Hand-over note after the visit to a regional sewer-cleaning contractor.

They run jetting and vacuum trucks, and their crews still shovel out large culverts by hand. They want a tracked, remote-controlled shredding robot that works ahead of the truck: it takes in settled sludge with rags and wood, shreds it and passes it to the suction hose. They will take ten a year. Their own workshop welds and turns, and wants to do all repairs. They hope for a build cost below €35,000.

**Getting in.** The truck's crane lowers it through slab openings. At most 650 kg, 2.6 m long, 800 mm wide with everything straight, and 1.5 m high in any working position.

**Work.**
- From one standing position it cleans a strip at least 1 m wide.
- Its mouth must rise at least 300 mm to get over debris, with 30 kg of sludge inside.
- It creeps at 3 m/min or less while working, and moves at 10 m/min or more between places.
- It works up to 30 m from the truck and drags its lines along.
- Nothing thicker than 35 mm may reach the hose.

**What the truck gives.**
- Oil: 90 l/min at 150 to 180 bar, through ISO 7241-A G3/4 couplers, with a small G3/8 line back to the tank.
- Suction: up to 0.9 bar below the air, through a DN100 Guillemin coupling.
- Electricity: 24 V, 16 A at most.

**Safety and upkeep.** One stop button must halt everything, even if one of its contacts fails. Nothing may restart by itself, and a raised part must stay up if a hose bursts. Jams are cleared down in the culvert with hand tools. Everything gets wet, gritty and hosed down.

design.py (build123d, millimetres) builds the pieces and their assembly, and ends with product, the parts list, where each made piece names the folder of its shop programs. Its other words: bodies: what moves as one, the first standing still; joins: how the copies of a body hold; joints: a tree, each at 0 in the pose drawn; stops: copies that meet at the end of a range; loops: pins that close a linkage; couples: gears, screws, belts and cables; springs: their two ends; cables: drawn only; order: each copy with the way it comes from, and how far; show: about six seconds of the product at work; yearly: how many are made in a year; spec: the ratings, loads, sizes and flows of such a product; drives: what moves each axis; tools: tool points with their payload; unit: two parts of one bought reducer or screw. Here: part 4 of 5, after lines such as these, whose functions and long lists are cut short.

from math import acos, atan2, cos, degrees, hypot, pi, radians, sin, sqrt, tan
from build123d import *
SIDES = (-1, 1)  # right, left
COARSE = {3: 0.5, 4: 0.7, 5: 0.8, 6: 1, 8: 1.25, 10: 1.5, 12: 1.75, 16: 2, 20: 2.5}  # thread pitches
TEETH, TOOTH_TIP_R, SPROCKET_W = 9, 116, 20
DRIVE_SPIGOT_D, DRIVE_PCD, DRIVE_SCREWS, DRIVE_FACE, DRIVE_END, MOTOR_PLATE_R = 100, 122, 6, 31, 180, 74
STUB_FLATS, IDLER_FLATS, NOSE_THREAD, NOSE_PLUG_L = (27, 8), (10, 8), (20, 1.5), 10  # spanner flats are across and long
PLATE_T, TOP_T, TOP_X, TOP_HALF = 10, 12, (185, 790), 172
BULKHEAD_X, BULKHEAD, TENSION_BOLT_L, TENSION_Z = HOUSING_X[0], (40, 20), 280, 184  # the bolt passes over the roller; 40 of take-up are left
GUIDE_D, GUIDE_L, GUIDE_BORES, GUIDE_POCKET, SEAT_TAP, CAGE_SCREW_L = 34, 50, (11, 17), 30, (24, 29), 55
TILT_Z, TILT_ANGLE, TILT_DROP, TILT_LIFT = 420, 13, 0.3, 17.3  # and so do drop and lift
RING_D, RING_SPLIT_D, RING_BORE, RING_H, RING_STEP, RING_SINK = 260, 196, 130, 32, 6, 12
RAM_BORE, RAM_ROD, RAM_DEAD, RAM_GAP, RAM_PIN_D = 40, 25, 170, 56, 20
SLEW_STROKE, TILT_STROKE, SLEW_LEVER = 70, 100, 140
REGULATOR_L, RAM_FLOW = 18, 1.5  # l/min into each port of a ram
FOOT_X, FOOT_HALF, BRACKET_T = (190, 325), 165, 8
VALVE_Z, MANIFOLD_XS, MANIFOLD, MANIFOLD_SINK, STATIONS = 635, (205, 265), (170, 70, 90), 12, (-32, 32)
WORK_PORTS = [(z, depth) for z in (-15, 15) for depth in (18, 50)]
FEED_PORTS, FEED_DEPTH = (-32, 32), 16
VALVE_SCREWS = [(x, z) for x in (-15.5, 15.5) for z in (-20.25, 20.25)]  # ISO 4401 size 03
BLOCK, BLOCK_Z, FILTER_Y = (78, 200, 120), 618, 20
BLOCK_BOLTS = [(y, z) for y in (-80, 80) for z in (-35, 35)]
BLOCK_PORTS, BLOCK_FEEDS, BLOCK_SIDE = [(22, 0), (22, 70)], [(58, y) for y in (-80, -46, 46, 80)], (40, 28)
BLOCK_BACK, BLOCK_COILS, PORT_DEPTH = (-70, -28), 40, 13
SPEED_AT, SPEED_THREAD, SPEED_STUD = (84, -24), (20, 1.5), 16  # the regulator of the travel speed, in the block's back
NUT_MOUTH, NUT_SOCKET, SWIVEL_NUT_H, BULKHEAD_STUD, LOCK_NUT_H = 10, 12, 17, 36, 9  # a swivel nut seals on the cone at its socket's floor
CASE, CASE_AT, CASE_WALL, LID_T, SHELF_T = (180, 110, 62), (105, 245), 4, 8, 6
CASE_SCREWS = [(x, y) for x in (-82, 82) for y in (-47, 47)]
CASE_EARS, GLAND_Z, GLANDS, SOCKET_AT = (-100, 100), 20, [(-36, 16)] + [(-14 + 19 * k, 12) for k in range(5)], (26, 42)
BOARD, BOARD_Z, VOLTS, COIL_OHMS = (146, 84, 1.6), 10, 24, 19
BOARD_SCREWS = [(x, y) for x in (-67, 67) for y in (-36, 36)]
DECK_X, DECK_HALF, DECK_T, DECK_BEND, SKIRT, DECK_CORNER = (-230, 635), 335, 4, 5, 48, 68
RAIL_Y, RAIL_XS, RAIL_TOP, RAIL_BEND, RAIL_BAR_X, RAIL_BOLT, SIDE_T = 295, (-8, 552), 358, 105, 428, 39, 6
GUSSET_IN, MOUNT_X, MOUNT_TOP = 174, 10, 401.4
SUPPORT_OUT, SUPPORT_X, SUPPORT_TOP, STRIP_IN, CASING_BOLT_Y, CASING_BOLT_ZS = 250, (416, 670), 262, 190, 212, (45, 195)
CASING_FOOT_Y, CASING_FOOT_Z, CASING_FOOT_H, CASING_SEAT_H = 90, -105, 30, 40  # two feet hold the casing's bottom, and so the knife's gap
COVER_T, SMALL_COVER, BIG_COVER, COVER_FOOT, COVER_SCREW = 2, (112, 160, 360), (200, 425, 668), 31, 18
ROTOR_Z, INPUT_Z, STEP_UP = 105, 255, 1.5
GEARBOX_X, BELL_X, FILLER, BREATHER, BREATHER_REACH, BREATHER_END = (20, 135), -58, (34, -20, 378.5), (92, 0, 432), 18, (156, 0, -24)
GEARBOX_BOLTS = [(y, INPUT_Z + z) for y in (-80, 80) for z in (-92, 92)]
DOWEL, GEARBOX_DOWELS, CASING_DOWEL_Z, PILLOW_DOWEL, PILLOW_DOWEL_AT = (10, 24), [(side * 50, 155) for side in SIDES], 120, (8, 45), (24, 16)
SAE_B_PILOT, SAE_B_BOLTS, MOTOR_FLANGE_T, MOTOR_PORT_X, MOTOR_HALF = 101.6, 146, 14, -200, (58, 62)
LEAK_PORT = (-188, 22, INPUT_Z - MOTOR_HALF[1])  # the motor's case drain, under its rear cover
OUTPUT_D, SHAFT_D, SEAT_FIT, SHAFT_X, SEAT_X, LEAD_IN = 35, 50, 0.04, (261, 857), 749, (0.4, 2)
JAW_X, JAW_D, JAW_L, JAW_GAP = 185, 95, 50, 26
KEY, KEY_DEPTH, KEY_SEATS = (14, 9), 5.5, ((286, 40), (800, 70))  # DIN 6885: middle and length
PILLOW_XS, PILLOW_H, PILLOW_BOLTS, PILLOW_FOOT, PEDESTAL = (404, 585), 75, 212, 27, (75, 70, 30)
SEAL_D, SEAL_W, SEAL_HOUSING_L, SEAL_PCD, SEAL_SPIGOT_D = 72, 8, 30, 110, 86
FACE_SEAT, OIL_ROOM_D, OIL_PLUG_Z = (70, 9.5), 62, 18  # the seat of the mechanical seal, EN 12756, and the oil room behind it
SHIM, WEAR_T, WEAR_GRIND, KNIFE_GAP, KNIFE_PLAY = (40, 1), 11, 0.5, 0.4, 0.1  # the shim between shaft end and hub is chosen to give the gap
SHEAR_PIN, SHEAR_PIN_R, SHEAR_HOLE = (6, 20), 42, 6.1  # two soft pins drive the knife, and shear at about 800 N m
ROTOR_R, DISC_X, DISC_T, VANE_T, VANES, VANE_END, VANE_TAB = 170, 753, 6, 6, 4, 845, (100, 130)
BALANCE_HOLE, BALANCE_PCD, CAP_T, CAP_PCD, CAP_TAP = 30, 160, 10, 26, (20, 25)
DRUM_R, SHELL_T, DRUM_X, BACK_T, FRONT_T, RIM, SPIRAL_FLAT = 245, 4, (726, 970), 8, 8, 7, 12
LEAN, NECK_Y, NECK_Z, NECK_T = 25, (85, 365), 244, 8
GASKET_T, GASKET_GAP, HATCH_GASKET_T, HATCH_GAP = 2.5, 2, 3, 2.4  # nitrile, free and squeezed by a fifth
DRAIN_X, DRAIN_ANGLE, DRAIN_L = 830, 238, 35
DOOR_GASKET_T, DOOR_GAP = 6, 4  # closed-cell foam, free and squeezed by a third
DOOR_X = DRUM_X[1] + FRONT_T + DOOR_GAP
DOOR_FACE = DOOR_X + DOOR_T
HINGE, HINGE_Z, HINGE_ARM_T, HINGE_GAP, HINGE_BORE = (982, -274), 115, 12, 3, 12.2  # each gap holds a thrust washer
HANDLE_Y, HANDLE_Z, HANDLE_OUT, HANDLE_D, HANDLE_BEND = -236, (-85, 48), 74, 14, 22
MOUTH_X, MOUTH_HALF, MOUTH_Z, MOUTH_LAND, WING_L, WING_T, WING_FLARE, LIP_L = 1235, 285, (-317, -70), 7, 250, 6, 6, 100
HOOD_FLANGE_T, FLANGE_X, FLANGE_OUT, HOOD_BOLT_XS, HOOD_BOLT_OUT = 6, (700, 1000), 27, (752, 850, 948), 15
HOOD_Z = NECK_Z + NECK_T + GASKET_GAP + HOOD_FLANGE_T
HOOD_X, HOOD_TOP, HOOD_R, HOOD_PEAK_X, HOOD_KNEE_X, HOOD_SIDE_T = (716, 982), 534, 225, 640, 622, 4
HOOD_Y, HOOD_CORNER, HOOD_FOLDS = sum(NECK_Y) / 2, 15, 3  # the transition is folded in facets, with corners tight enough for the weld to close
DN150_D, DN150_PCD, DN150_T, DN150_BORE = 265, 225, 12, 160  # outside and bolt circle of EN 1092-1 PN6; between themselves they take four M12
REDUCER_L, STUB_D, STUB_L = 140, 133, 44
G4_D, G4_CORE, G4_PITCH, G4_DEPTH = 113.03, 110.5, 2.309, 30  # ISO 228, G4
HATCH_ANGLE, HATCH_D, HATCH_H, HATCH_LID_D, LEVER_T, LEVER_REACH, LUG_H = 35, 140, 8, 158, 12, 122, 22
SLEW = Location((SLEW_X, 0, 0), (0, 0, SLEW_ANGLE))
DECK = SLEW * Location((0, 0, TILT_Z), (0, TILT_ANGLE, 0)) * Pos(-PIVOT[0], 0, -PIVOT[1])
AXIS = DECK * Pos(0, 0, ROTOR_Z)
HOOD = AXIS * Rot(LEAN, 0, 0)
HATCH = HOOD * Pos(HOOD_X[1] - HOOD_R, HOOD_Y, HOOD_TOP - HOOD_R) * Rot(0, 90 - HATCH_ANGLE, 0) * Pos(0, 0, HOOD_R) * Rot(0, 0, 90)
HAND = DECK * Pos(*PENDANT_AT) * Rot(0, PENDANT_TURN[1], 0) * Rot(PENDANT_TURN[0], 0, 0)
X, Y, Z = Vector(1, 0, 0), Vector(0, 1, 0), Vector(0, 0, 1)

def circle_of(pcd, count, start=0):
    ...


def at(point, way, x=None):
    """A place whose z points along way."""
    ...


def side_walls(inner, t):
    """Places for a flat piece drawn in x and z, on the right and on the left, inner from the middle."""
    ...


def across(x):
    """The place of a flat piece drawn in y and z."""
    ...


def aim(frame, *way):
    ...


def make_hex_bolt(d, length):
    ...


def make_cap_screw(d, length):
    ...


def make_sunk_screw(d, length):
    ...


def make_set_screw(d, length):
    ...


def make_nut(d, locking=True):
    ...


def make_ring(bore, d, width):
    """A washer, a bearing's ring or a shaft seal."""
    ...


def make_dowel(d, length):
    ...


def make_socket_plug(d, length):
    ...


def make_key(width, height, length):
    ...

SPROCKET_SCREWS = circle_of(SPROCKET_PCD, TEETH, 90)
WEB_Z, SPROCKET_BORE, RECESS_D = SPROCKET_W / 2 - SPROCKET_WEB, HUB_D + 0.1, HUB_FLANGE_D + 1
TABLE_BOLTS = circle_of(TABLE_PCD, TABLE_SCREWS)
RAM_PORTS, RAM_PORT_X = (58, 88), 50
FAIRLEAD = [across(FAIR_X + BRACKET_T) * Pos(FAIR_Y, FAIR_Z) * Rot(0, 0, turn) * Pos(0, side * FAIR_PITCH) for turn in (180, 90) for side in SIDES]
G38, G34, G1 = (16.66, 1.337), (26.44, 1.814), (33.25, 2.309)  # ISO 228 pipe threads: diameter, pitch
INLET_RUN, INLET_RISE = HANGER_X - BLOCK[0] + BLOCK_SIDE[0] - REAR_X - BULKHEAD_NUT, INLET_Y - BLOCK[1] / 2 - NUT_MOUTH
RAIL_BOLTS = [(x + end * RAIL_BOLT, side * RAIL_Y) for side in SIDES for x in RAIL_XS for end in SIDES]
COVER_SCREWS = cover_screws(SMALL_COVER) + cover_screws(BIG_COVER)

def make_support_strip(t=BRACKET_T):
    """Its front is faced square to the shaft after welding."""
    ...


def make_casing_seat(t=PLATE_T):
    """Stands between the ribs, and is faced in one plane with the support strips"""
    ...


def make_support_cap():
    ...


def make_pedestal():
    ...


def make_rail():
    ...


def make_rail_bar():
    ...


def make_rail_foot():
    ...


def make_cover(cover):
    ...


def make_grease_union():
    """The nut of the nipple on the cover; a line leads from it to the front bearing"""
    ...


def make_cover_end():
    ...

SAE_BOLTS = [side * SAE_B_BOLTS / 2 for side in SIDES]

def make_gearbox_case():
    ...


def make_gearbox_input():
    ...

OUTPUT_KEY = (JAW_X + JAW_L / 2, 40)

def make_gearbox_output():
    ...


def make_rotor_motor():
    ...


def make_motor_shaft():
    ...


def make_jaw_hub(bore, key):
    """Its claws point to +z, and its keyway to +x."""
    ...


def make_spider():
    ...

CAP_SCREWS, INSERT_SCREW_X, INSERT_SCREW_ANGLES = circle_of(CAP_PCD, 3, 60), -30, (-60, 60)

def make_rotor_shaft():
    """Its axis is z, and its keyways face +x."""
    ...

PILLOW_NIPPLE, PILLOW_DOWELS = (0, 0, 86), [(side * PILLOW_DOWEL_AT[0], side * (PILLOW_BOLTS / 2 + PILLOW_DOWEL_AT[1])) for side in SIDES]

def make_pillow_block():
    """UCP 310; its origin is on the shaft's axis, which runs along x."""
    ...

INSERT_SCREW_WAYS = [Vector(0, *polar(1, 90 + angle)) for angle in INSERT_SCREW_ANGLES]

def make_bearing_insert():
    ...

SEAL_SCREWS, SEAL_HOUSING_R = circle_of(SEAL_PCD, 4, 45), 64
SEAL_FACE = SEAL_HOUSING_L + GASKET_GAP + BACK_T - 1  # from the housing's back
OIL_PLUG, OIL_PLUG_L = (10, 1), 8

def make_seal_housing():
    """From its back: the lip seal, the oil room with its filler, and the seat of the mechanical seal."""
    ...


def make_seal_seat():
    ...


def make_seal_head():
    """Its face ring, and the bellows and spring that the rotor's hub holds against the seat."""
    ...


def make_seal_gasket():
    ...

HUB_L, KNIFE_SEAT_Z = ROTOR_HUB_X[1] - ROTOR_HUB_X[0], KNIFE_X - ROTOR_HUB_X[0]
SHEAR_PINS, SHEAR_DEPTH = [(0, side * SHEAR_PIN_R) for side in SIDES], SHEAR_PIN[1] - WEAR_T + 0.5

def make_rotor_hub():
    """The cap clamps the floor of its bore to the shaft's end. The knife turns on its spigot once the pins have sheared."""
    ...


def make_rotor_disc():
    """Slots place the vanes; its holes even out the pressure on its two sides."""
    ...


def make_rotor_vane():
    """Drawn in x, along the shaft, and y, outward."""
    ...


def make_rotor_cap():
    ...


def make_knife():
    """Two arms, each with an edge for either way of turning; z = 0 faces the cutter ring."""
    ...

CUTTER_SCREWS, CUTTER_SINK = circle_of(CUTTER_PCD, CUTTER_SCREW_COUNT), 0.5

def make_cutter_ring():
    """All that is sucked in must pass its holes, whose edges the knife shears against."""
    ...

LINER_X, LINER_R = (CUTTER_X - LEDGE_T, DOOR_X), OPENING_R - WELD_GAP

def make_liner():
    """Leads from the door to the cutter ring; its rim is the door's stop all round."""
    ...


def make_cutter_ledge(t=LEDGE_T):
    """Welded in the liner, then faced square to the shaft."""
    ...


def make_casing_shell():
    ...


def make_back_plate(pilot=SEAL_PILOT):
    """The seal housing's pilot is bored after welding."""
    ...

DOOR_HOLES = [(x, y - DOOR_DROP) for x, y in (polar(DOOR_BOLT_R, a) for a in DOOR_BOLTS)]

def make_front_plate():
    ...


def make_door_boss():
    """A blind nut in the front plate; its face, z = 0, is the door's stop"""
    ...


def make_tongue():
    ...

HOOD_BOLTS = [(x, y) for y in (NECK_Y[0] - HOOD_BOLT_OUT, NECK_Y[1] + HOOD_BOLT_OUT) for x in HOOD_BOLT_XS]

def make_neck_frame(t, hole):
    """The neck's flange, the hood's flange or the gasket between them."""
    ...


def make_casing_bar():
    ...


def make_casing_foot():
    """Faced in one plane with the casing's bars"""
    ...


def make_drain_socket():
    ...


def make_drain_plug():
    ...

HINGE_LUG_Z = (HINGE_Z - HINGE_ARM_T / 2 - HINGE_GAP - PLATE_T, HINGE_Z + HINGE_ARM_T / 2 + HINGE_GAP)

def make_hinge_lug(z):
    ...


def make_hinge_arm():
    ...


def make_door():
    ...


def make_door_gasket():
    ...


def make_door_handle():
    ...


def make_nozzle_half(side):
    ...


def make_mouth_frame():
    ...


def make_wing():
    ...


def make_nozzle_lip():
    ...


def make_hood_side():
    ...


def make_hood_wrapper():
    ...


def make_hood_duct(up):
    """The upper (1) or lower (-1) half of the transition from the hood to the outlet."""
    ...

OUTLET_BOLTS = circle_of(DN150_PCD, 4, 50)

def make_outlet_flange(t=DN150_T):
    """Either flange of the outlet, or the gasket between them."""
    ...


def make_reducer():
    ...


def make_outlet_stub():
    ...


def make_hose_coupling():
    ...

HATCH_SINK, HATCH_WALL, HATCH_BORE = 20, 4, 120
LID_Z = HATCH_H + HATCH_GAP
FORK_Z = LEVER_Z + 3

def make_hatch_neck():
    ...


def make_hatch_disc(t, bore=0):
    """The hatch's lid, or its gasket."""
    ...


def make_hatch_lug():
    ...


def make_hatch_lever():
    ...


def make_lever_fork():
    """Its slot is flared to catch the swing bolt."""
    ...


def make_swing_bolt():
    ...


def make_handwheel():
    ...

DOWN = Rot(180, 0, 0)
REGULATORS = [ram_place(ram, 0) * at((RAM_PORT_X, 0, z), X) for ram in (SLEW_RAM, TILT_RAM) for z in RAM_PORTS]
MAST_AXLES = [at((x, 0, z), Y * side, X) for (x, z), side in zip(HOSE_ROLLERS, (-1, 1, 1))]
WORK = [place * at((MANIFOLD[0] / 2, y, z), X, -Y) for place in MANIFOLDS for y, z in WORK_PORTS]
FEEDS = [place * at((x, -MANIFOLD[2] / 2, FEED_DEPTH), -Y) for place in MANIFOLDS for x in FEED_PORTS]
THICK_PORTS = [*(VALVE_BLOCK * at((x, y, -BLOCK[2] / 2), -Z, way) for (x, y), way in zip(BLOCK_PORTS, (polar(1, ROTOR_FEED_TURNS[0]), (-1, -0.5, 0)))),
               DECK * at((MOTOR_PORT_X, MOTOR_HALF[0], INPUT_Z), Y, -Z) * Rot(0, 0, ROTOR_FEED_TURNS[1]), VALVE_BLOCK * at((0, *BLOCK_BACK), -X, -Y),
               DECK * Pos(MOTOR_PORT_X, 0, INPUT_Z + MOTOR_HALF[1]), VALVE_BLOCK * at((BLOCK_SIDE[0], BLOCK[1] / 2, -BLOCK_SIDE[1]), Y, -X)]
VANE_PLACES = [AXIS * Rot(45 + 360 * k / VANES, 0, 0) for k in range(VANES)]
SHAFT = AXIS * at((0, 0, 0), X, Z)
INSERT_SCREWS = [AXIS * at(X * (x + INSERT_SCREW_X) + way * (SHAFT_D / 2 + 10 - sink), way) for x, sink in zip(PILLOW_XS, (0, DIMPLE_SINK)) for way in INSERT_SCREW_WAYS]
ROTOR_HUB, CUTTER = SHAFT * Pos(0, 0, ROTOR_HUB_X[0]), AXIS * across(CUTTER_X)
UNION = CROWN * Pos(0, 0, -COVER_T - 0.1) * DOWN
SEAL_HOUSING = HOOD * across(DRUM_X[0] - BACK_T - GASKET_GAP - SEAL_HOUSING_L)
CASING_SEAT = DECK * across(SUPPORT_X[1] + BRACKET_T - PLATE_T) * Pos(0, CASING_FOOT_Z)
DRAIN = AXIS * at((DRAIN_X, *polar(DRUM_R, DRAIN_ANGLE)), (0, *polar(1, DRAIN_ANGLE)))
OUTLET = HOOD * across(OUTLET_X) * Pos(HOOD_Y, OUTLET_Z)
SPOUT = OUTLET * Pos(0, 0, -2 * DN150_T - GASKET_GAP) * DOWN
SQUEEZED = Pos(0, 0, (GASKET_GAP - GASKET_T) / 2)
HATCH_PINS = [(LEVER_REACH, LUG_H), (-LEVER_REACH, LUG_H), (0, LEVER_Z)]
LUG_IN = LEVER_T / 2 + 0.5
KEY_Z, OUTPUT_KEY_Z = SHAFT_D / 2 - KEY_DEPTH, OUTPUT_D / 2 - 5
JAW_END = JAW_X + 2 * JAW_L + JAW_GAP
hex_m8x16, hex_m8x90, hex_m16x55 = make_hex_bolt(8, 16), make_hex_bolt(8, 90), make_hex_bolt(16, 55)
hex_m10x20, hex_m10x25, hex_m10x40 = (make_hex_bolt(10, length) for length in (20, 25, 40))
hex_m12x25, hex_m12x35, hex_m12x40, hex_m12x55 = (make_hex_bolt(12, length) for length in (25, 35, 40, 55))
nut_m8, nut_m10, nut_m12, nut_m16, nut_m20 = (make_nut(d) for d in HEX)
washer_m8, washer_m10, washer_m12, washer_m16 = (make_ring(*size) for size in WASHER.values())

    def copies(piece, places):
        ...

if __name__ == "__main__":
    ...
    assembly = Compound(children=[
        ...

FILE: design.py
        *copies(make_support_strip(), [DECK * at((SUPPORT_X[1] + BRACKET_T * (side < 0), side * (SUPPORT_OUT + STRIP_IN) / 2, 0), X * side, Y * side) for side in SIDES]),  # Support strip
        *copies(make_support_cap(), [DECK * Location((SUPPORT_X[1], side * (SUPPORT_OUT - SIDE_T), SUPPORT_TOP - SIDE_T * (side < 0)), (90 + 90 * side, 0, 0)) for side in SIDES]),  # Support cap
        CASING_SEAT * make_casing_seat(),  # Casing seat-1
        *copies(make_pedestal(), [DECK * Location((x, side * PILLOW_BOLTS / 2, 0), (0, 0, 90 - 90 * side)) for x in PILLOW_XS for side in SIDES]),  # Pedestal
        *copies(make_rail(), [DECK * Pos(0, side * RAIL_Y, 0) for side in SIDES]),  # Rail
        DECK * across(RAIL_BAR_X) * Pos(-RAIL_Y, RAIL_TOP) * make_rail_bar(),  # Rail bar-1
        *copies(make_rail_foot(), [DECK * Pos(x, side * RAIL_Y, 0) for side in SIDES for x in RAIL_XS]),  # Rail foot
        *copies(washer_m10, [DECK * Pos(x, y, SIDE_T) for x, y in RAIL_BOLTS]),  # Rail washer
        *copies(hex_m10x25, [DECK * Pos(x, y, SIDE_T + 2) for x, y in RAIL_BOLTS]),  # Rail bolt
        *copies(nut_m10, [DECK * Pos(x, y, -DECK_T) * DOWN for x, y in RAIL_BOLTS]),  # Rail nut
        DECK * make_cover(SMALL_COVER),  # Coupling cover-1
        DECK * make_cover(BIG_COVER),  # Bearing cover-1
        DECK * across(BIG_COVER[1] - COVER_T) * make_cover_end(),  # Cover end-1
        UNION * make_grease_union(),  # Grease union-1
        *copies(hex_m8x16, [DECK * Pos(x, y, COVER_T) for x, y in COVER_SCREWS]),  # Cover screw
        # Rotor drive
        DECK * make_gearbox_case(),  # Gearbox case-1
        DECK * Pos(0, 0, INPUT_Z) * make_gearbox_input(),  # Gearbox input-1
        AXIS * make_gearbox_output(),  # Gearbox output-1
        *copies(hex_m12x35, [DECK * at((MOUNT_X - 2.5, y, z), -X) for y, z in GEARBOX_BOLTS]),  # Gearbox bolt
        *copies(washer_m12, [DECK * at((MOUNT_X, y, z), -X) for y, z in GEARBOX_BOLTS]),  # Gearbox washer
        *copies(make_dowel(*DOWEL), [DECK * at((MOUNT_X, y, z), X) for y, z in GEARBOX_DOWELS]),  # Gearbox dowel
        DECK * make_rotor_motor(),  # Rotor motor-1
        DECK * Pos(0, 0, INPUT_Z) * make_motor_shaft(),  # Motor shaft-1
        *copies(make_cap_screw(12, 30), [DECK * at((BELL_X - MOTOR_FLANGE_T, y, INPUT_Z), -X) for y in SAE_BOLTS]),  # Motor screw
        AXIS * at((JAW_X, 0, 0), X, Z) * make_jaw_hub(OUTPUT_D, (10, 8)),  # Driving hub-1
        AXIS * at((JAW_X + JAW_L, 0, 0), X, Z) * make_spider(),  # Spider-1
        AXIS * at((JAW_END, 0, 0), -X, Z) * make_jaw_hub(SHAFT_D, KEY),  # Driven hub-1
        AXIS * Pos(OUTPUT_KEY[0], 0, OUTPUT_KEY_Z) * make_key(10, 8, OUTPUT_KEY[1]),  # Gearbox key-1
        AXIS * Pos(KEY_SEATS[0][0], 0, KEY_Z) * make_key(*KEY, KEY_SEATS[0][1]),  # Coupling key-1
        AXIS * Pos(KEY_SEATS[1][0], 0, KEY_Z) * make_key(*KEY, KEY_SEATS[1][1]),  # Rotor key-1
        *copies(make_set_screw(8, 16), [AXIS * Pos(OUTPUT_KEY[0], 0, OUTPUT_KEY_Z + 8 + 16), AXIS * Pos(KEY_SEATS[0][0], 0, KEY_Z + KEY[1] + 16)]),  # Hub set screw
        SHAFT * make_rotor_shaft(),  # Rotor shaft-1
        *copies(make_pillow_block(), [AXIS * Pos(x, 0, 0) for x in PILLOW_XS]),  # Pillow block
        *copies(make_bearing_insert(), [AXIS * Pos(x, 0, 0) for x in PILLOW_XS]),  # Bearing insert
        *copies(make_set_screw(10, 10), INSERT_SCREWS),  # Insert set screw
        *copies(washer_m16, [AXIS * Pos(x, side * PILLOW_BOLTS / 2, PILLOW_FOOT - PILLOW_H) for x in PILLOW_XS for side in SIDES]),  # Pillow washer
        *copies(hex_m16x55, [AXIS * Pos(x, side * PILLOW_BOLTS / 2, PILLOW_FOOT - PILLOW_H + 3) for x in PILLOW_XS for side in SIDES]),  # Pillow bolt
        *copies(make_dowel(*PILLOW_DOWEL), [AXIS * Pos(x + u, v, PILLOW_FOOT - PILLOW_H) * DOWN for x in PILLOW_XS for u, v in PILLOW_DOWELS]),  # Pillow dowel
        SEAL_HOUSING * make_seal_housing(),  # Seal housing-1
        SEAL_HOUSING * Pos(0, 0, 1) * make_ring(SHAFT_D - 1, SEAL_D + 0.2, SEAL_W),  # Shaft seal-1
        SEAL_HOUSING * Pos(0, 0, SEAL_FACE - FACE_SEAT[1]) * make_seal_seat(),  # Seal seat-1
        SEAL_HOUSING * Pos(0, 0, SEAL_FACE) * make_seal_head(),  # Seal head-1
        SEAL_HOUSING * at((0, SEAL_HOUSING_R, OIL_PLUG_Z), Y) * make_socket_plug(OIL_PLUG[0], OIL_PLUG_L),  # Oil plug-1
        SEAL_HOUSING * Pos(0, 0, SEAL_HOUSING_L) * SQUEEZED * make_seal_gasket(),  # Seal gasket-1
        *copies(make_cap_screw(8, 40), [SEAL_HOUSING * Pos(x, y, 0) * DOWN for x, y in SEAL_SCREWS]),  # Seal screw
        # Rotor and cutter
        SHAFT * Pos(0, 0, SHAFT_X[1]) * make_ring(SHIM[0], SHAFT_D - 0.2, SHIM[1]),  # Rotor shim-1
        ROTOR_HUB * make_rotor_hub(),  # Rotor hub-1
        AXIS * across(DISC_X) * make_rotor_disc(),  # Rotor disc-1
        *copies(make_rotor_vane(), [place * Pos(0, 0, -VANE_T / 2) for place in VANE_PLACES]),  # Rotor vane
        ROTOR_HUB * Pos(0, 0, HUB_L) * make_rotor_cap(),  # Rotor cap-1
        *copies(make_cap_screw(8, 45), [ROTOR_HUB * Pos(x, y, HUB_L + CAP_T) for x, y in CAP_SCREWS]),  # Cap screw
        ROTOR_HUB * Pos(0, 0, KNIFE_SEAT_Z) * make_knife(),  # Knife-1
        *copies(make_dowel(*SHEAR_PIN), [ROTOR_HUB * Pos(x, y, KNIFE_SEAT_Z - SHEAR_DEPTH) for x, y in SHEAR_PINS]),  # Shear pin
        CUTTER * make_cutter_ring(),  # Cutter ring-1
        *copies(make_sunk_screw(8, 20), [CUTTER * Pos(x, y, WEAR_T - CUTTER_SINK) for x, y in CUTTER_SCREWS]),  # Cutter ring bolt
        # Casing, door and nozzle
        HOOD * across(DRUM_X[0] - BACK_T) * make_back_plate(),  # Back plate-1
        HOOD * make_casing_shell(),  # Casing shell-1
        HOOD * across(DRUM_X[1]) * make_front_plate(),  # Front plate-1
        AXIS * across(LINER_X[0]) * make_liner(),  # Liner-1
        AXIS * across(LINER_X[0]) * make_cutter_ledge(),  # Cutter ledge-1
        HOOD * Location((0, NECK_Y[0] + SHELL_T, 0), (90, 0, 0)) * make_tongue(),  # Tongue-1
        HOOD * Pos(0, 0, NECK_Z) * make_neck_frame(NECK_T, 8),  # Neck flange-1
        *copies(make_casing_bar(), [DECK * Pos(SUPPORT_X[1] + BRACKET_T, side * CASING_BOLT_Y, 0) for side in SIDES]),  # Casing bar
        *copies(hex_m12x35, [DECK * at((SUPPORT_X[1], side * CASING_BOLT_Y, z), -X) for side in SIDES for z in CASING_BOLT_ZS]),  # Casing bolt
        *copies(make_dowel(*DOWEL), [DECK * at((SUPPORT_X[1], side * CASING_BOLT_Y, CASING_DOWEL_Z), X) for side in SIDES]),  # Casing dowel
        *copies(make_casing_foot(), [DECK * Pos(SUPPORT_X[1] + BRACKET_T, side * CASING_FOOT_Y, CASING_FOOT_Z) for side in SIDES]),  # Casing foot
        *copies(hex_m12x35, [CASING_SEAT * Pos(side * CASING_FOOT_Y, 0) * DOWN for side in SIDES]),  # Foot bolt
        DRAIN * make_drain_socket(),  # Drain socket-1
        DRAIN * Pos(0, 0, DRAIN_L) * make_drain_plug(),  # Drain plug-1
        *copies(make_hinge_lug(HINGE_LUG_Z[0]), [AXIS * Pos(0, 0, z) for z in (HINGE_LUG_Z[0], -HINGE_LUG_Z[0] - PLATE_T)]),  # Inner hinge lug
        *copies(make_hinge_lug(HINGE_LUG_Z[1]), [AXIS * Pos(0, 0, z) for z in (HINGE_LUG_Z[1], -HINGE_LUG_Z[1] - PLATE_T)]),  # Outer hinge lug
        *copies(make_hinge_arm(), [AXIS * Pos(0, 0, z - HINGE_ARM_T / 2) for z in (HINGE_Z, -HINGE_Z)]),  # Hinge arm
        *copies(washer_m12, [AXIS * Pos(*HINGE, side * HINGE_Z + z) for side in SIDES for z in (-HINGE_ARM_T / 2 - HINGE_GAP, HINGE_ARM_T / 2)]),  # Hinge washer
        *copies(hex_m12x55, [AXIS * Pos(*HINGE, z) for z in (HINGE_LUG_Z[1] + PLATE_T, -HINGE_LUG_Z[0])]),  # Hinge bolt
        *copies(nut_m12, [AXIS * Pos(*HINGE, z) * DOWN for z in (HINGE_LUG_Z[0], -HINGE_LUG_Z[1] - PLATE_T)]),  # Hinge nut
        AXIS * across(DOOR_X - DOOR_GASKET_T) * make_door_gasket(),  # Door gasket-1
        AXIS * across(DOOR_X) * make_door(),  # Door-1
        *copies(washer_m10, [AXIS * across(DOOR_FACE) * Pos(x, y) for x, y in DOOR_HOLES]),  # Door washer
        *copies(hex_m10x20, [AXIS * across(DOOR_FACE) * Pos(x, y, 2) for x, y in DOOR_HOLES]),  # Door bolt
        *copies(make_door_boss(), [AXIS * across(DOOR_X) * Pos(x, y) for x, y in DOOR_HOLES]),  # Door boss
        AXIS * Pos(DOOR_FACE, HANDLE_Y, 0) * make_door_handle(),  # Door handle-1
        AXIS * make_nozzle_half(-1),  # Nozzle right-1
        AXIS * make_nozzle_half(1),  # Nozzle left-1
        AXIS * across(MOUTH_X - SIDE_T) * make_mouth_frame(),  # Mouth frame-1
        *copies(make_wing(), [AXIS * Location((MOUTH_X + WING_T / 2 * sin(radians(WING_FLARE)), side * (MOUTH_HALF - WING_T / 2), 0), (0, 0, side * WING_FLARE)) * Location((0, WING_T / 2, 0), (90, 0, 0)) for side in SIDES]),  # Wing
        AXIS * Location((MOUTH_X + 1.85, 0, MOUTH_Z[0] + 0.5), (0, -TILT_ANGLE, 0)) * make_nozzle_lip(),  # Nozzle lip-1
        # Hood, hatch and outlet
        HOOD * Pos(0, 0, NECK_Z + NECK_T) * SQUEEZED * make_neck_frame(GASKET_T, 9),  # Neck gasket-1
        HOOD * Pos(0, 0, HOOD_Z - HOOD_FLANGE_T) * make_neck_frame(HOOD_FLANGE_T, 9),  # Hood flange-1
        *copies(washer_m8, [HOOD * Pos(x, y, HOOD_Z) for x, y in HOOD_BOLTS]),  # Hood washer
        *copies(make_hex_bolt(8, 20), [HOOD * Pos(x, y, HOOD_Z + 1.6) for x, y in HOOD_BOLTS]),  # Hood bolt
        *copies(make_hood_side(), [HOOD * Location((0, y, 0), (90, 0, 0)) for y in (NECK_Y[0] + HOOD_SIDE_T, NECK_Y[1])]),  # Hood side
        HOOD * Pos(0, HOOD_Y, 0) * make_hood_wrapper(),  # Hood wrapper-1
        HOOD * Pos(0, HOOD_Y, 0) * make_hood_duct(1),  # Upper duct-1
        HOOD * Pos(0, HOOD_Y, 0) * make_hood_duct(-1),  # Lower duct-1
        OUTLET * Pos(0, 0, -DN150_T) * make_outlet_flange(),  # Outlet flange-1
        OUTLET * Pos(0, 0, -DN150_T - GASKET_GAP) * SQUEEZED * make_outlet_flange(GASKET_T),  # Outlet gasket-1
        OUTLET * Pos(0, 0, -2 * DN150_T - GASKET_GAP) * make_outlet_flange(),  # Reducer flange-1
        *copies(washer_m12, [OUTLET * Pos(x, y) for x, y in OUTLET_BOLTS]),  # Outlet washer

        *copies(make_nut(12, locking=False), [OUTLET * Pos(x, y, 2.5) for x, y in OUTLET_BOLTS]),  # Outlet nut
        *copies(hex_m12x40, [SPOUT * Pos(x, -y) for x, y in OUTLET_BOLTS]),  # Outlet bolt
        SPOUT * make_reducer(),  # Pipe cone-1
        SPOUT * Pos(0, 0, REDUCER_L) * make_outlet_stub(),  # Outlet stub-1
        SPOUT * Pos(0, 0, REDUCER_L + STUB_L) * Rot(0, 0, -100) * make_hose_coupling(),  # Hose coupling-1
        HATCH * Pos(0, 0, -HATCH_SINK) * make_hatch_neck(),  # Hatch neck-1
        HATCH * Pos(0, 0, LID_Z - HATCH_GASKET_T) * make_hatch_disc(HATCH_GASKET_T, HATCH_BORE),  # Hatch gasket-1
        HATCH * Pos(0, 0, LID_Z) * make_hatch_disc(SIDE_T),  # Hatch lid-1
        *copies(make_hatch_lug(), [HATCH * wall * Pos(x, z - LUG_H) for x, z in HATCH_PINS for wall in side_walls(LUG_IN, SIDE_T)]),  # Hatch lug
        HATCH * Location((0, LEVER_T / 2, 0), (90, 0, 0)) * make_hatch_lever(),  # Hatch lever-1
        HATCH * Pos(-LEVER_REACH, 0, FORK_Z) * make_lever_fork(),  # Lever fork-1
        HATCH * Pos(-LEVER_REACH, 0, LUG_H) * make_swing_bolt(),  # Swing bolt-1
        HATCH * Pos(-LEVER_REACH, 0, FORK_Z + PLATE_T) * make_handwheel(),  # Handwheel-1
        *copies(washer_m10, [HATCH * at((x, LUG_IN + SIDE_T, z), Y) for x, z in HATCH_PINS]),  # Hatch washer
        *copies(hex_m10x40, [HATCH * at((x, LUG_IN + SIDE_T + 2, z), Y) for x, z in HATCH_PINS]),  # Hatch pin
        *copies(nut_m10, [HATCH * at((x, -LUG_IN - SIDE_T, z), -Y) for x, z in HATCH_PINS]),  # Hatch nut
    ])


# ======== The product

def each(name, count, first=1):
    return [f"{name}-{k}" for k in range(first, first + count)]


def listed(names):
    return [names] if isinstance(names, str) else names


def xyz(vector):
    return [round(v, 3) for v in Vector(vector)]


GREEN, BLACK, RUST, ZINC = "#4fae3a paint", "#1c1c1e paint", "#5b3a2e paint", "zinc steel"
S235, S355, C45, HARD = "mild steel S235", "structural steel S355", "steel C45", "wear steel 450 HB"


def made(names, material=S235, finish=GREEN, **more):
    return {name: {"folder": name.lower().replace(" ", "_"), "material": material, "finish": finish, **more} for name in names.split(", ")}


def standard(names, size):
    return {name: {"bought": size} for name in names.split(", ")}


def unit(name, sold_as, grams, finish, threads=(), material="steel", **more):
    return {name: {"bought": sold_as, "grams": grams, "finish": finish, "material": material, "threads": list(threads), **more}}


def tapped(size, a, b, male=False):
    d, pitch = size if isinstance(size, tuple) else (size, COARSE[size])
    return {"male": male, "d": d, "pitch": pitch, "from": xyz(a), "to": xyz(b)}


def stud(size, length):
    return [tapped(size, (0, 0, 0), (0, 0, -length), male=True)]


def nipple(size):
    return [*stud(size, 11), tapped(size, (0, 0, NUT_MOUTH - 1), (0, 0, NUT_MOUTH + NUT_SOCKET), male=True)]


def swivel(size):
    return [tapped(size, (0, 0, 0), (0, 0, NUT_SOCKET))]


RAM_THREADS = [tapped(G38, (RAM_PORT_X, 0, z), (RAM_PORT_X - PORT_DEPTH, 0, z)) for z in RAM_PORTS]
PIECES = {
    **made("Beam, Cross tube, Motor plate, Axle sleeve, Tensioner housing, Housing floor, Anchor block"),
    **made("Housing bulkhead", threads=[tapped(20, (0, 0, 0), (0, 0, BULKHEAD[1]))]),
    **made("Fork slider, Fork bridge, Fork cheek, Turntable, Tilt boss, Pin keeper"),
    **made("Track slide, Spring guide, Front hoop, Cage stub, Lifting eye, Liner, Cutter ledge", S355),
    **made("Top plate, Anchor post, Ram ear, Table cheek, Table nose, Cage upright, Deck rib, Cross rib, Outrigger, Support strip, Wing, Nozzle lip, Hood side, Lever fork", S355),
    **made("Cage foot, Cage brace, Carrier, Bumper, Rear hoop, Top bar, Cage gusset, Valve hanger, Valve tray"),
    **made("Clamp pad, Coupler tab, Inlet tab, Shelf, Mast beam, Mast cheek, Mast web, Mast post, Fairlead plate, Fairlead yoke"),
    **made("Deck, Ram lug, Gusset, Gearbox mount, Support, Support cap, Pedestal, Rail, Rail bar, Rail foot"),
    **made("Coupling cover, Bearing cover, Cover end, Seal housing"),
    **made("Back plate, Casing shell, Front plate, Tongue, Neck flange, Casing bar, Drain socket, Door boss, Inner hinge lug, Outer hinge lug"),
    **made("Door, Hinge arm, Door handle"), **made("Nozzle right, Nozzle left", S355), **made("Mouth frame"),
    **made("Hood flange, Hood wrapper, Upper duct, Lower duct, Outlet flange, Reducer flange, Outlet stub"),
    **made("Hatch neck, Hatch lid, Hatch lug, Hatch lever"),
    **made("Rotor hub, Rotor disc, Rotor vane, Rotor cap", S355),
    **made("Knife, Cutter ring", HARD, "blackened steel"),
    **made("Sprocket", HARD, RUST),
    **made("Track roller", C45, RUST),
    **made("Idler", C45),
    **made("Stub axle, Idler axle, Tilt pin", "alloy steel 42CrMo4", "steel"),
    **made("Rotor shaft", "stainless steel 420", "steel"),
    **made("Roller spacer, Idler spacer, Axle washer, Spring seat", finish=ZINC),
    **made("Sleeve spacer, Fork spacer", "stainless steel 420", "steel"),  # the wheels' seals run on them
    **made("Recoil spring", "spring steel", BLACK),
    **made("Tilt bush", "phosphor bronze", "bronze"),
    **made("Hose roller", "acetal (POM)", "#17181a plastic"),
    **made("Fairlead roller", "acetal (POM)", "#e6e8e6 plastic"),
    **made("Roller axle, Fairlead axle", "stainless steel 304", "steel"),
    **made("Neck gasket, Outlet gasket, Hatch gasket, Seal gasket", "rubber NBR", "black rubber"),
    **made("Door gasket, Pendant gasket", "foam", "black rubber"),
    **made("Pendant top", "PA12", "#b9a888 paint"),
    **made("Pendant tub", "PA12", "#2b2b2b paint"),
    **made("Relay board", "FR4", "green"),
    **made("Housing half, Casing seat, Casing foot, Head prop"),
    **standard("Bearing inner, Bearing outer", "BEARING 6204"),  # 2RS, sealed and greased for life
    **standard("Board screw", "ISO4762 M3x6"), **standard("Lid screw", "ISO4762 M4x16"), **standard("Valve screw", "ISO4762 M5x50"),
    **standard("Box screw", "ISO4762 M6x12"), **standard("Clamp screw", "ISO4762 M6x65"),
    **standard("Cap screw", "ISO4762 M8x45"), **standard("Seal screw", "ISO4762 M8x40"), **standard("Manifold screw", "ISO4762 M8x70"),
    **standard("Axle screw", "ISO4762 M10x20"), **standard("Drive screw", "ISO4762 M10x25"), **standard("Ring screw", "ISO4762 M10x30"),
    **standard("Motor screw", "ISO4762 M12x30"), **standard("Table screw", "ISO4762 M12x35"),
    **standard("Spring screw", f"ISO4762 M10x{CAGE_SCREW_L}"), **standard("Roller bolt", "ISO4762 M20x280"),
    **standard("Cover screw, Keeper screw", "ISO4017 M8x16"), **standard("Hood bolt", "ISO4017 M8x20"), **standard("Fairlead bolt", "ISO4017 M8x90"),
    **standard("Door bolt, Prop bolt", "ISO4017 M10x20"),
    **standard("Block bolt, Rail bolt", "ISO4017 M10x25"), **standard("Hatch pin", "ISO4017 M10x40"),
    **standard("Cage bolt", "ISO4017 M12x25"), **standard("Gearbox bolt, Casing bolt, Foot bolt", "ISO4017 M12x35"), **standard("Hinge bolt", "ISO4017 M12x55"),
    **standard("Outlet bolt", "ISO4017 M12x40"), **standard("Pillow bolt", "ISO4017 M16x55"), **standard("Tension bolt", f"ISO4017 M20x{TENSION_BOLT_L}"),
    **standard("Sprocket screw, Cutter ring bolt", "ISO10642 M8x20"), **standard("Label rivet", "RIVET 3x5"),
    **standard("Gearbox dowel, Casing dowel", "ISO2338 10x24"), **standard("Pillow dowel", "ISO2338 8x45"), **standard("Shear pin", "ISO2338 6x20"),
    **standard("Hub set screw", "ISO4026 M8x16"), **standard("Insert set screw", "ISO4026 M10x10"), **standard("Pendant screw", "TAPPING 3.5x16"),
    **standard("Fairlead nut", "ISO7040 M8"), **standard("Rail nut, Hatch nut", "ISO7040 M10"), **standard("Hinge nut", "ISO7040 M12"),
    **standard("Idler nut, Ram pin nut", "ISO7040 M16"), **standard("Roller nut", "ISO7040 M20"), **standard("Outlet nut", "ISO4032 M12"), **standard("Tension nut", "ISO4032 M20"),
    **standard("Hood washer", "ISO7089 M8"), **standard("Rail washer, Door washer, Hatch washer", "ISO7089 M10"),
    **standard("Cage washer, Gearbox washer, Outlet washer, Hinge washer", "ISO7089 M12"), **standard("Idler washer, Pillow washer", "ISO7089 M16"),
    **standard("Small gland", "GLAND M12"), **standard("Large gland", "GLAND M16"),
    # Bought units have their outer shapes and mountings; gears, pistons, spools and oil ways are blanks or left out
    **unit("Track", "rubber track 180 x 72 x 37 with steel cords and links", 21000, "black rubber", material="rubber"),
    **unit("Drive case", TRAVEL_DRIVE := "hydraulic travel motor 200 cm3 with wheel hub, brake and counterbalance valve, 210 bar", 8500, GREEN,
           [tapped(10, (x, y, -DRIVE_FACE), (x, y, -13)) for x, y in circle_of(DRIVE_PCD, DRIVE_SCREWS)]),
    **unit("Drive hub", TRAVEL_DRIVE, 5000, GREEN, [tapped(8, (x, y, WEB_Z), (x, y, -11)) for x, y in SPROCKET_SCREWS]),
    **unit("Weld nut", "hexagon weld nut DIN 929 M8", 6, GREEN, [tapped(8, (0, 0, 0), (0, 0, 6.5))], S235),
    **unit("Circlip", "circlip DIN 472 47 x 1.75", 7, "blackened steel", material="spring steel", flexible=True),
    **unit("Wheel seal", "radial shaft seal 28 x 47 x 7 with dirt lip, NBR", 12, "black rubber", material="rubber NBR"),  # the hub behind it is packed with grease
    **unit("Nose plug", "screw plug DIN 906 M20 x 1.5", 20, RUST, stud(NOSE_THREAD, NOSE_PLUG_L)),
    **unit("Oil plug", "screw plug DIN 906 M10 x 1", 4, ZINC, stud(OIL_PLUG, OIL_PLUG_L)),
    **unit("Grease nipple", "grease nipple DIN 71412 A M6", 3, GREEN, stud(6, 6)),
    **unit("Grease union", "bulkhead union M6 for a 4 mm grease line", 8, "nickel", [tapped(6, (0, 0, 0), (0, 0, 8))], "brass"),
    **unit("Slewing ring outer", SLEWING_RING := "sealed four-point ball slewing ring 130 x 260 x 38", 5200, BLACK),
    **unit("Slewing ring inner", SLEWING_RING, 4000, BLACK, [tapped(12, (x, y, RING_H + RING_STEP), (x, y, RING_STEP)) for x, y in TABLE_BOLTS]),
    **unit("Slew barrel", SLEW_CYLINDER := f"hydraulic cylinder {RAM_BORE}/{RAM_ROD} x {SLEW_STROKE} with counterbalance valves, 210 bar", 2600, BLACK, RAM_THREADS),
    **unit("Slew rod", SLEW_CYLINDER, 1300, "chrome"),
    **unit("Tilt barrel", TILT_CYLINDER := f"hydraulic cylinder {RAM_BORE}/{RAM_ROD} x {TILT_STROKE} with counterbalance valves, 210 bar", 2800, BLACK, RAM_THREADS),
    **unit("Tilt rod", TILT_CYLINDER, 1400, "chrome"),
    **unit("Flow regulator", f"pressure-compensated flow regulator G3/8, {RAM_FLOW} l/min in, free return, 210 bar", 50, ZINC, stud(G38, 11)),
    **unit("Slew ram pin", "shoulder screw ISO 7379 20 x 70, M16", 270, "blackened steel", [tapped(16, (0, 0, -70), (0, 0, -92), True)]),
    **unit("Tilt ram pin", "shoulder screw ISO 7379 20 x 80, M16", 300, "blackened steel", [tapped(16, (0, 0, -80), (0, 0, -102), True)]),
    **unit("Manifold", "aluminium manifold, two stations ISO 4401-03, G3/8 ports, 210 bar", 2600, BLACK, material="aluminium", threads=[
        *(tapped(5, (s + x, y, MANIFOLD[1]), (s + x, y, MANIFOLD[1] - 12)) for s in STATIONS for x, y in VALVE_SCREWS),
        *(tapped(G38, (MANIFOLD[0] / 2, y, z), (MANIFOLD[0] / 2 - PORT_DEPTH, y, z)) for y, z in WORK_PORTS),
        *(tapped(G38, (x, -MANIFOLD[2] / 2, FEED_DEPTH), (x, PORT_DEPTH - MANIFOLD[2] / 2, FEED_DEPTH)) for x in FEED_PORTS)]),
    **unit("Solenoid valve", "4/3 solenoid valve ISO 4401-03, spring centred, two coils 24 V 30 W, 315 bar", 2000, BLACK),
    **unit("Valve block", "inlet block with relief, flow divider and 4/3 rotor solenoid valve, two coils 24 V 30 W, 100 l/min, 210 bar", 5500, "#d2a91c paint", material="aluminium", threads=[
        *(tapped(10, (BLOCK[0], y, z), (BLOCK[0] - 20, y, z)) for y, z in BLOCK_BOLTS),
        *(tapped(size, (x, y, -BLOCK[2] / 2), (x, y, PORT_DEPTH - BLOCK[2] / 2)) for ports, size in ((BLOCK_PORTS, G34), (BLOCK_FEEDS, G38)) for x, y in ports),
        tapped(G34, (BLOCK_SIDE[0], BLOCK[1] / 2, -BLOCK_SIDE[1]), (BLOCK_SIDE[0], BLOCK[1] / 2 - PORT_DEPTH, -BLOCK_SIDE[1])),
        tapped(G34, (0, *BLOCK_BACK), (PORT_DEPTH, *BLOCK_BACK)), tapped(G1, (0, FILTER_Y, 0), (18, FILTER_Y, 0)), tapped(SPEED_THREAD, (0, *SPEED_AT), (SPEED_STUD + 2, *SPEED_AT))]),
    **unit("Speed regulator", "screw-in three-way flow regulator M20 x 1.5, adjustable from 1.5 to 7.5 l/min, with knob and lock nut, 210 bar", 150, ZINC, stud(SPEED_THREAD, SPEED_STUD)),
    **unit("Pressure filter", "screw-in pressure filter G1, 25 micron, 210 bar", 1500, "#6d6e70 paint", stud(G1, 16)),
    **unit("Hose end", "hose fitting G3/8, straight", 90, "#3b3836 paint", stud(G38, 11)),
    **unit("Small adaptor", "straight adaptor G3/8 with 60 degree cone", 40, "#3b3836 paint", nipple(G38)),
    **unit("Large adaptor", "straight adaptor G3/4 with 60 degree cone", 110, "#3b3836 paint", nipple(G34)),
    **unit("Small elbow", "hose fitting G3/8 with swivel nut, 90 degrees", 100, "#3b3836 paint", swivel(G38)),
    **unit("Large elbow", "hose fitting G3/4 with swivel nut, 90 degrees", 340, "#3b3836 paint", swivel(G34)),
    **unit("Swivel elbow", "hose fitting G3/4 with swivel nut, 90 degrees", 340, "#4a403a paint", swivel(G34)),
    **unit("Motor elbow", "hose fitting G3/4 with swivel nut, 180 degrees", 560, "#3b3836 paint", swivel(G34)),
    **unit("Inlet elbow", "swept elbow G3/4 with two swivel nuts", 280, "#3b3836 paint", [*swivel(G34), tapped(G34, (INLET_RUN, 0, INLET_RISE), (INLET_RUN - NUT_SOCKET, 0, INLET_RISE))]),
    **unit("Quick coupler", "quick coupler ISO 7241-A G3/4 with bulkhead stud", 950, "#6b605c paint", stud(G34, BULKHEAD_STUD)),
    **unit("Coupler plug", "quick coupler plug ISO 7241-A G3/4 with bulkhead stud", 420, ZINC, stud(G34, BULKHEAD_STUD)),
    **unit("Bulkhead nut", "bulkhead lock nut G3/4", 40, "#4a403a paint", [tapped(G34, (0, 0, 0), (0, 0, LOCK_NUT_H))]),
    **unit("Leak coupler", "quick coupler plug ISO 7241-A G3/8 with bulkhead stud", 120, ZINC, stud(G38, BULKHEAD_STUD)),
    **unit("Leak nut", "bulkhead lock nut G3/8", 15, "#4a403a paint", [tapped(G38, (0, 0, 0), (0, 0, LOCK_NUT_H))]),
    **unit("Return pipe", "return line check valve with 30 mm pipes and hose elbows, 210 bar", 3900, "#77787c paint"),
    **unit("Pipe clamp", "pipe clamp half DIN 3015, 30 mm", 30, "#1f8f8a plastic", material="PP"),
    **unit("Junction box", CASE_NAME := "die-cast junction box 180 x 110 x 70, IP67", 520, "#3a3c3e paint", material="aluminium", threads=[
        *(tapped(4, (x, y, CASE[2]), (x, y, CASE[2] - 12)) for x, y in CASE_SCREWS), *(tapped(3, (x, y, BOARD_Z), (x, y, BOARD_Z - 7)) for x, y in BOARD_SCREWS),
        *(tapped((d, 1.5), (x, -CASE[1] / 2, GLAND_Z), (x, CASE_WALL - CASE[1] / 2, GLAND_Z)) for x, d in GLANDS),
        tapped((16, 1.5), (-CASE[0] / 2, *SOCKET_AT), (CASE_WALL - CASE[0] / 2, *SOCKET_AT))]),
    **unit("Junction lid", "lid with seal for the " + CASE_NAME, 220, "#3a3c3e paint", material="aluminium"),
    **unit("Supply socket", "panel plug M16, 3 poles, 24 V 16 A, IP67", 35, "nickel", stud((16, 1.5), 12), "brass"),
    **unit("Push button", "push button 22 mm, 24 V 3 A, IP67", 18, "#3f6b3a plastic", stud((22, 1.5), 13), "PA6"),
    **unit("Rotor switch", "selector switch 22 mm: reverse with spring return, off, on; one contact closed in each position, 24 V 3 A, IP67", 30, "#3f6b3a plastic", stud((22, 1.5), 13), "PA6"),
    **unit("Stop button", "latching stop button 22 mm, two positively opening contacts, 24 V 10 A, IP67", 45, "#c0281e plastic", stud((22, 1.5), 13), "PA6"),
    **unit("Switch nut", "panel nut M22 x 1.5", 2, "black plastic", [tapped((22, 1.5), (0, 0, 0), (0, 0, 5))], "PA6"),
    **unit("Gland nut", "gland nut M16 x 1.5", 1, "black plastic", [tapped((16, 1.5), (0, 0, 0), (0, 0, 5))], "PA6"),
    **unit("Legend plate", "legend plate for 22 mm buttons", 1, "#23262b plastic", material="ABS"),
    **unit("Label plate", "legend strip 60 x 10 with two holes", 1, "#c9ab9c paint", material="aluminium"),
    **unit("Strap", "neck strap, 50 mm webbing", 45, "#7a1f2b fabric", material="fabric", flexible=True),
    **unit("Gearbox case", GEARBOX := f"step-up gearbox 1:{STEP_UP}, SAE B input, 35 mm output shaft", 13000, GREEN, material="cast iron", threads=[
        *(tapped(12, (GEARBOX_X[0], y, z), (GEARBOX_X[0] + 28, y, z)) for y, z in GEARBOX_BOLTS), *(tapped(12, (BELL_X, y, INPUT_Z), (BELL_X + 18, y, INPUT_Z)) for y in SAE_BOLTS)]),
    **unit("Gearbox input", GEARBOX, 5500, "steel"),
    **unit("Gearbox output", GEARBOX, 4000, "steel"),
    **unit("Rotor motor", GEAR_MOTOR := "reversible hydraulic gear motor 51 cm3 with cross-port relief valves and case drain, SAE B, 210 bar", 12000, GREEN, material="cast iron", threads=[
        tapped(G34, (MOTOR_PORT_X, 0, INPUT_Z + MOTOR_HALF[1]), (MOTOR_PORT_X, 0, INPUT_Z + MOTOR_HALF[1] - 14)),
        tapped(G34, (MOTOR_PORT_X, MOTOR_HALF[0], INPUT_Z), (MOTOR_PORT_X, MOTOR_HALF[0] - 14, INPUT_Z)), tapped(G38, LEAK_PORT, Vector(LEAK_PORT) + Z * PORT_DEPTH)]),
    **unit("Motor shaft", GEAR_MOTOR, 1300, "steel"),
    **unit("Driving hub", "jaw coupling hub size 42, bore 35", 2300, "steel", [tapped(8, (JAW_D / 2, 0, JAW_L / 2), (OUTPUT_D / 2 + 3.4, 0, JAW_L / 2))]),
    **unit("Driven hub", "jaw coupling hub size 42, bore 50", 1900, "steel", [tapped(8, (JAW_D / 2, 0, JAW_L / 2), (SHAFT_D / 2 + 3.8, 0, JAW_L / 2))]),
    **unit("Spider", "jaw coupling spider size 42, 92 Shore A", 80, "#d9762b plastic", material="TPU"),
    **unit("Gearbox key", "key DIN 6885 A 10 x 8 x 40", 24, "steel"),
    **unit("Coupling key", "key DIN 6885 A 14 x 9 x 40", 37, "steel"),
    **unit("Rotor key", "key DIN 6885 A 14 x 9 x 70", 66, "steel"),
    **unit("Pillow block", PILLOW := "pillow block ball bearing UCP 310 with sealed stainless insert", 5000, GREEN, material="cast iron"),
    **unit("Bearing insert", PILLOW, 1000, "steel", [tapped(10, X * INSERT_SCREW_X + way * 34, X * INSERT_SCREW_X + way * SHAFT_D / 2) for way in INSERT_SCREW_WAYS], "stainless steel 420"),
    **unit("Shaft seal", "radial shaft seal 50 x 72 x 8, NBR", 30, "black rubber", material="rubber NBR"),  # it only keeps the oil in
    **unit("Seal seat", FACE_SEAL := "bellows mechanical seal 50 mm EN 12756, silicon carbide faces, NBR, for either way of turning, 10 bar", 50, "#4a4d52 plastic", material="stainless steel 316"),
    **unit("Seal head", FACE_SEAL, 130, "steel", material="stainless steel 316"),
    **unit("Rotor shim", "shim rings DIN 988 40 x 50, packed to 1", 6, "steel", material="stainless steel 304"),
    **unit("Drain plug", "screw plug DIN 908 M12 x 1.5 with seal", 22, ZINC, stud((12, 1.5), 12)),
    **unit("Pipe cone", "butt-weld pipe cone EN 10253-2, 168.3 x 133 x 4", 2000, GREEN, material=S235),
    **unit("Hose coupling", "Guillemin half coupling DN100 with locking ring, male G4", 1300, "aluminium", stud((G4_D, G4_PITCH), 22), "aluminium"),
    **unit("Swing bolt", "eye bolt DIN 444 M10 x 55", 45, ZINC, [tapped(10, (0, 0, 14), (0, 0, 55), True)]),
    **unit("Handwheel", "disc handwheel 90, M10", 480, "#3a3230 paint", [tapped(10, (0, 0, 0), (0, 0, 22))], "cast iron"),
}

for painted_over in ("Rail bolt, Rail washer, Hood bolt, Hood washer, Outlet bolt, Outlet washer, Outlet nut, Cover screw, Pillow bolt, Pillow washer, Idler nut, Idler washer, "
                     "Hatch pin, Hatch washer, Hatch nut, Door bolt, Door washer").split(", "):
    PIECES[painted_over]["finish"] = GREEN


# ---- Order of assembly. Screws without a lock nut are set with thread locker, which also seals those that pass into the casing; pipe threads with sealant.

def put(copies, way=Z, travel=200):
    return {"put": listed(copies), "from": xyz(Vector(way).normalized()), "travel": travel}


def round_corner(copies, *legs):
    """Leaves its place by one leg after the other."""
    return {"put": listed(copies), "path": [xyz(leg) for leg in legs]}


def by_side(name, way, travel=200, count=1):
    """The right-hand copies from -way, then the left-hand ones from +way."""
    return [put(each(name, count, 1 + k * count), Vector(way) * side, travel) for k, side in enumerate(SIDES)]


def along(name, places, travel=100, first=1, sense=1):
    """Each copy along the z of its own place."""
    return [put(f"{name}-{k}", aim(place, 0, 0, sense), travel) for k, place in enumerate(places, first)]


def group(name, steps, way=Z, travel=400, moves=()):
    return [{"group": name, "steps": steps}, round_corner("@" + name, *moves) if moves else put("@" + name, way, travel)]


def members(steps):
    return [copy for step in steps for copy in (members(step["steps"]) if "group" in step else step["put"]) if copy[0] != "@"]


def bearing(k):
    return [f"Bearing inner-{k}", f"Bearing outer-{k}"]


def on_axle(roller, axle, axis, way):
    return group(roller.lower(), [put(axle), put(roller, axis, 300)], way, 200)


def track_roller_steps(k, out):
    roller = [put(f"Track roller-{k}"), put(f"Axle washer-{k}", -out), put(bearing(2 * k), -out), put(f"Roller spacer-{k}", -out), put(bearing(2 * k - 1), -out),
              put(f"Circlip-{k}", -out), put(f"Wheel seal-{k}", -out), put(f"Sleeve spacer-{k}", -out)]
    return [*group(f"roller {k}", roller, -Z), put(f"Stub axle-{k}", -out, 160), put(f"Axle screw-{k}", out), put(f"Nose plug-{k}", out)]


def tensioner_steps(k, out):
    ends, (inboard, outboard) = ((2 * k - 1, out), (2 * k, -out)), (7 + 2 * k, 8 + 2 * k)
    idler = [put(f"Idler-{k}"), put(bearing(outboard), -out), put(f"Idler spacer-{k}", -out), put(bearing(inboard), -out), put(f"Circlip-{4 + k}", -out),
             *(put(f"Wheel seal-{4 + n}", way) for n, way in ends), *(put(f"Fork spacer-{n}", way) for n, way in ends)]
    fork = [put(f"Fork bridge-{k}"), put(f"Spring guide-{k}", -X), put(f"Fork slider-{k}", -X), put(f"Fork cheek-{2 * k - 1}", -Y), put(f"Fork cheek-{2 * k}", Y),
            put(f"Recoil spring-{k}", -X), put(f"Spring seat-{k}", -X), put(f"Spring screw-{k}", X), *group(f"idler {k}", idler, X),
            put(f"Idler axle-{k}", -out), *(put(f"Idler {part}-{n}", way) for part in ("washer", "nut") for n, way in ends)]
    return [*group(f"tension bolt {k}", [put(f"Tension bolt-{k}"), put(f"Tension nut-{k}", X, 250)], moves=(X * -280, out * 200)), *group(f"fork {k}", fork, X)]


def drive_steps(k, out):
    drive = [put([f"Drive case-{k}", f"Drive hub-{k}"]), put(f"Sprocket-{k}", out), put(each("Sprocket screw", TEETH, 1 + TEETH * (k - 1)), out)]
    screws = enumerate(circle_of(DRIVE_PCD, DRIVE_SCREWS), 1 + DRIVE_SCREWS * (k - 1))
    return [*group(f"drive {k}", drive, out), *(round_corner(f"Drive screw-{n}", -out * 40, Z * (300 if y * out.Y < 1 else -300)) for n, (_, y) in screws)]


def ram_steps(ram, first):
    return [put([f"{ram} barrel-1", f"{ram} rod-1"]), *along("Flow regulator", REGULATORS[first - 1:first + 1], first=first)]


OUTBOARD = [(1, -Y), (2, Y)]
FRAME_STEPS = [
    put("Beam-1"), put(each("Cross tube", 3), Y), put("Beam-2", Y), put("Top plate-1"), *by_side("Axle sleeve", Y, count=2), *by_side("Motor plate", Y),
    *(step for k, out in OUTBOARD for step in group(f"housing {k}", [
        put(f"Tensioner housing-{k}"), put(f"Housing half-{k}", Y), put(f"Housing bulkhead-{k}", -Z), put(f"Housing floor-{k}", -Z), put(f"Track slide-{k}")], out)),
    put("Anchor block-1"), put("Anchor post-1"), put("Ram ear-1"),
    *(step for k, out in OUTBOARD for step in (*tensioner_steps(k, out), *track_roller_steps(2 * k - 1, out), *track_roller_steps(2 * k, out), *drive_steps(k, out)))]

SLEW_X_WAY, SLEW_Y = aim(SLEW, *X), aim(SLEW, *Y)
TABLE_STEPS = [put("Turntable-1"), put(each("Table cheek", 2)), put(each("Table nose", 2)), put("Ram ear-2", SLEW_Y),
               *group("tilt ram", ram_steps("Tilt", 3), SLEW_X_WAY), put("Tilt ram pin-1", -SLEW_Y), put("Ram pin nut-1", SLEW_Y)]

MAST_STEPS = [put("Mast beam-1"), *by_side("Mast cheek", Y), *by_side("Mast web", Y), *by_side("Mast post", Y), put("Fairlead plate-1", -Y), put(each("Fairlead yoke", 4), X)]
CAGE_STEPS = [
    put("Cage foot-1"), put(each("Cage upright", 2)), put(each("Cage brace", 2)), put(each("Carrier", 2)), put("Shelf-1"), put("Bumper-1", -X), put("Front hoop-1", X),
    *(round_corner(f"Cage stub-{k}", Z * 60, out * -15, X * 200) for k, out in OUTBOARD),
    put(each("Top bar", 2), -X), round_corner("Rear hoop-1", X * -15, Z * 400), *by_side("Cage gusset", Y), put(each("Lifting eye", 2), X),
    *group("tray", [put("Valve hanger-1"), put("Valve tray-1", X), *by_side("Weld nut", -Y, 30, 4)], moves=(Z * -20, X * -500)),
    put(each("Clamp pad", 2), -X), put(["Coupler tab-1", "Inlet tab-1"], -X), *group("mast", MAST_STEPS)]
ROLLER_STEPS = [
    *(step for k, way in enumerate((Z, X, Z), 1) for step in on_axle(f"Hose roller-{k}", f"Roller axle-{k}", Y, way)), *along("Roller bolt", MAST_AXLES, 300), *along("Roller nut", MAST_AXLES, sense=-1),
    *(step for k, place in enumerate(FAIRLEAD, 1) for step in (*on_axle(f"Fairlead roller-{k}", f"Fairlead axle-{k}", aim(place, *X), X),
                                                                   put(f"Fairlead bolt-{k}", aim(place, 1, 0, 0), 95), put(f"Fairlead nut-{k}", aim(place, -1, 0, 0), 20)))]


def manifold_steps(k, out):
    ends = WORK[2:] + FEEDS
    mine = [n for n, place in enumerate(ends, 1) if place.position.Y * out.Y > 0]
    valves = [put(f"Manifold-{k}"), put(each("Solenoid valve", 2, 2 * k - 1), out), put(each("Valve screw", 8, 8 * k - 7), out),
              *(put(f"Hose end-{n}", aim(ends[n - 1], 0, 0, 1)) for n in mine), *([put(each("Small adaptor", 2), X), put(each("Small elbow", 2), X)] if k == 1 else [])]
    return [*group(f"valves {k}", valves, X), put(each("Manifold screw", 4, 4 * k - 3), out, 80)]


def elbow_steps(k, elbow, travel=100):
    way = aim(THICK_PORTS[k - 1], *Z)
    return [put(f"Large adaptor-{k}", way, travel), put(elbow, way, travel)]


BLOCK_STEPS = [put("Valve block-1"), put("Speed regulator-1", -X), put("Pressure filter-1", -X), put(each("Hose end", 4, 11), -Z),
               *(step for k in (1, 2, 4) for step in elbow_steps(k, f"Large elbow-{k}")), put("Large adaptor-6", Y)]
BOX_STEPS = [put("Junction box-1"), put("Supply socket-1", -X), put("Large gland-1", -Y), put(each("Small gland", 5), -Y), put("Relay board-1"), put(each("Board screw", 4)),
             put("Junction lid-1"), put(each("Lid screw", 4))]
VALVE_STEPS = [
    *group("junction box", BOX_STEPS, -X), put(each("Box screw", 2), Z, 30), put("Coupler plug-1", -X), put("Bulkhead nut-2", X, 40), round_corner("Inlet elbow-1", X * 14, Y * 100),
    put("Leak coupler-1", -X), put("Leak nut-1", X, 40), put("Small elbow-4", X, 40),
    *group("inlet block", BLOCK_STEPS, moves=(Y * -15, X * -400)), put(each("Block bolt", 4), X, 40),
    *(step for k, out in OUTBOARD for step in manifold_steps(k, out)), put("Quick coupler-1", X, 40), put("Bulkhead nut-1", -X, 40), put("Swivel elbow-1", -X, 40),
    put(each("Pipe clamp", 2), -X), put("Return pipe-1", -X), put(each("Pipe clamp", 2, 3), -X), put(each("Clamp screw", 4), -X)]

FORE, LEFT, UP = (aim(DECK, *way) for way in (X, Y, Z))
HOOD_LEFT, HOOD_UP = aim(HOOD, *Y), aim(HOOD, *Z)
LEVER_WAY, PIN_WAY, HATCH_UP = (aim(HATCH, *way) for way in (X, Y, Z))
PANEL_UP, PANEL_BACK, PANEL_LEFT = aim(HAND, *Z), aim(HAND, *Y), aim(HAND, *-X)
DECK_STEPS = [
    put("Deck-1"), put(each("Deck rib", 2), -UP), put(each("Cross rib", 2), -UP), put("Casing seat-1", -UP), put(each("Outrigger", 4), -UP), put(each("Weld nut", 8, 9), -UP),
    put(each("Ram lug", 2), -UP), *by_side("Tilt boss", LEFT, 60), put(each("Gusset", 2), UP),
    put("Gearbox mount-1", UP), put(each("Support", 2), UP), put(each("Support strip", 2), UP), put(each("Support cap", 2), UP), put(each("Pedestal", 4), UP),
    *by_side("Tilt bush", -LEFT, 60)]
GEARBOX_STEPS = [put(["Gearbox case-1", "Gearbox input-1", "Gearbox output-1"]), put("Gearbox key-1", UP), put("Driving hub-1", FORE), put("Hub set screw-1", UP), put("Spider-1", FORE)]
SHAFT_STEPS = [put("Rotor shaft-1"), put(["Pillow block-2", "Bearing insert-2"], -FORE, 400), put(["Pillow block-1", "Bearing insert-1"], -FORE, 300),
               *along("Insert set screw", INSERT_SCREWS), put("Coupling key-1", UP), put("Driven hub-1", -FORE), put("Hub set screw-2", UP)]
CASING_STEPS = [
    put("Back plate-1"), put("Casing shell-1", FORE), put("Tongue-1", FORE), put("Front plate-1", FORE), put("Neck flange-1", HOOD_UP), put(each("Casing bar", 2), -FORE), put(each("Door boss", 3), FORE),
    put(each("Casing foot", 2), -FORE), *group("liner", [put("Liner-1"), put("Cutter ledge-1", -FORE)], FORE),
    put("Drain socket-1", aim(DRAIN, *Z)), put(each("Inner hinge lug", 2), -LEFT), put(each("Outer hinge lug", 2), -LEFT), put("Drain plug-1", aim(DRAIN, *Z)),
    *group("seals", [put("Seal housing-1"), put("Shaft seal-1", -FORE), put("Oil plug-1", HOOD_UP), put("Seal gasket-1", FORE)], -FORE), put(each("Seal screw", 4), -FORE)]
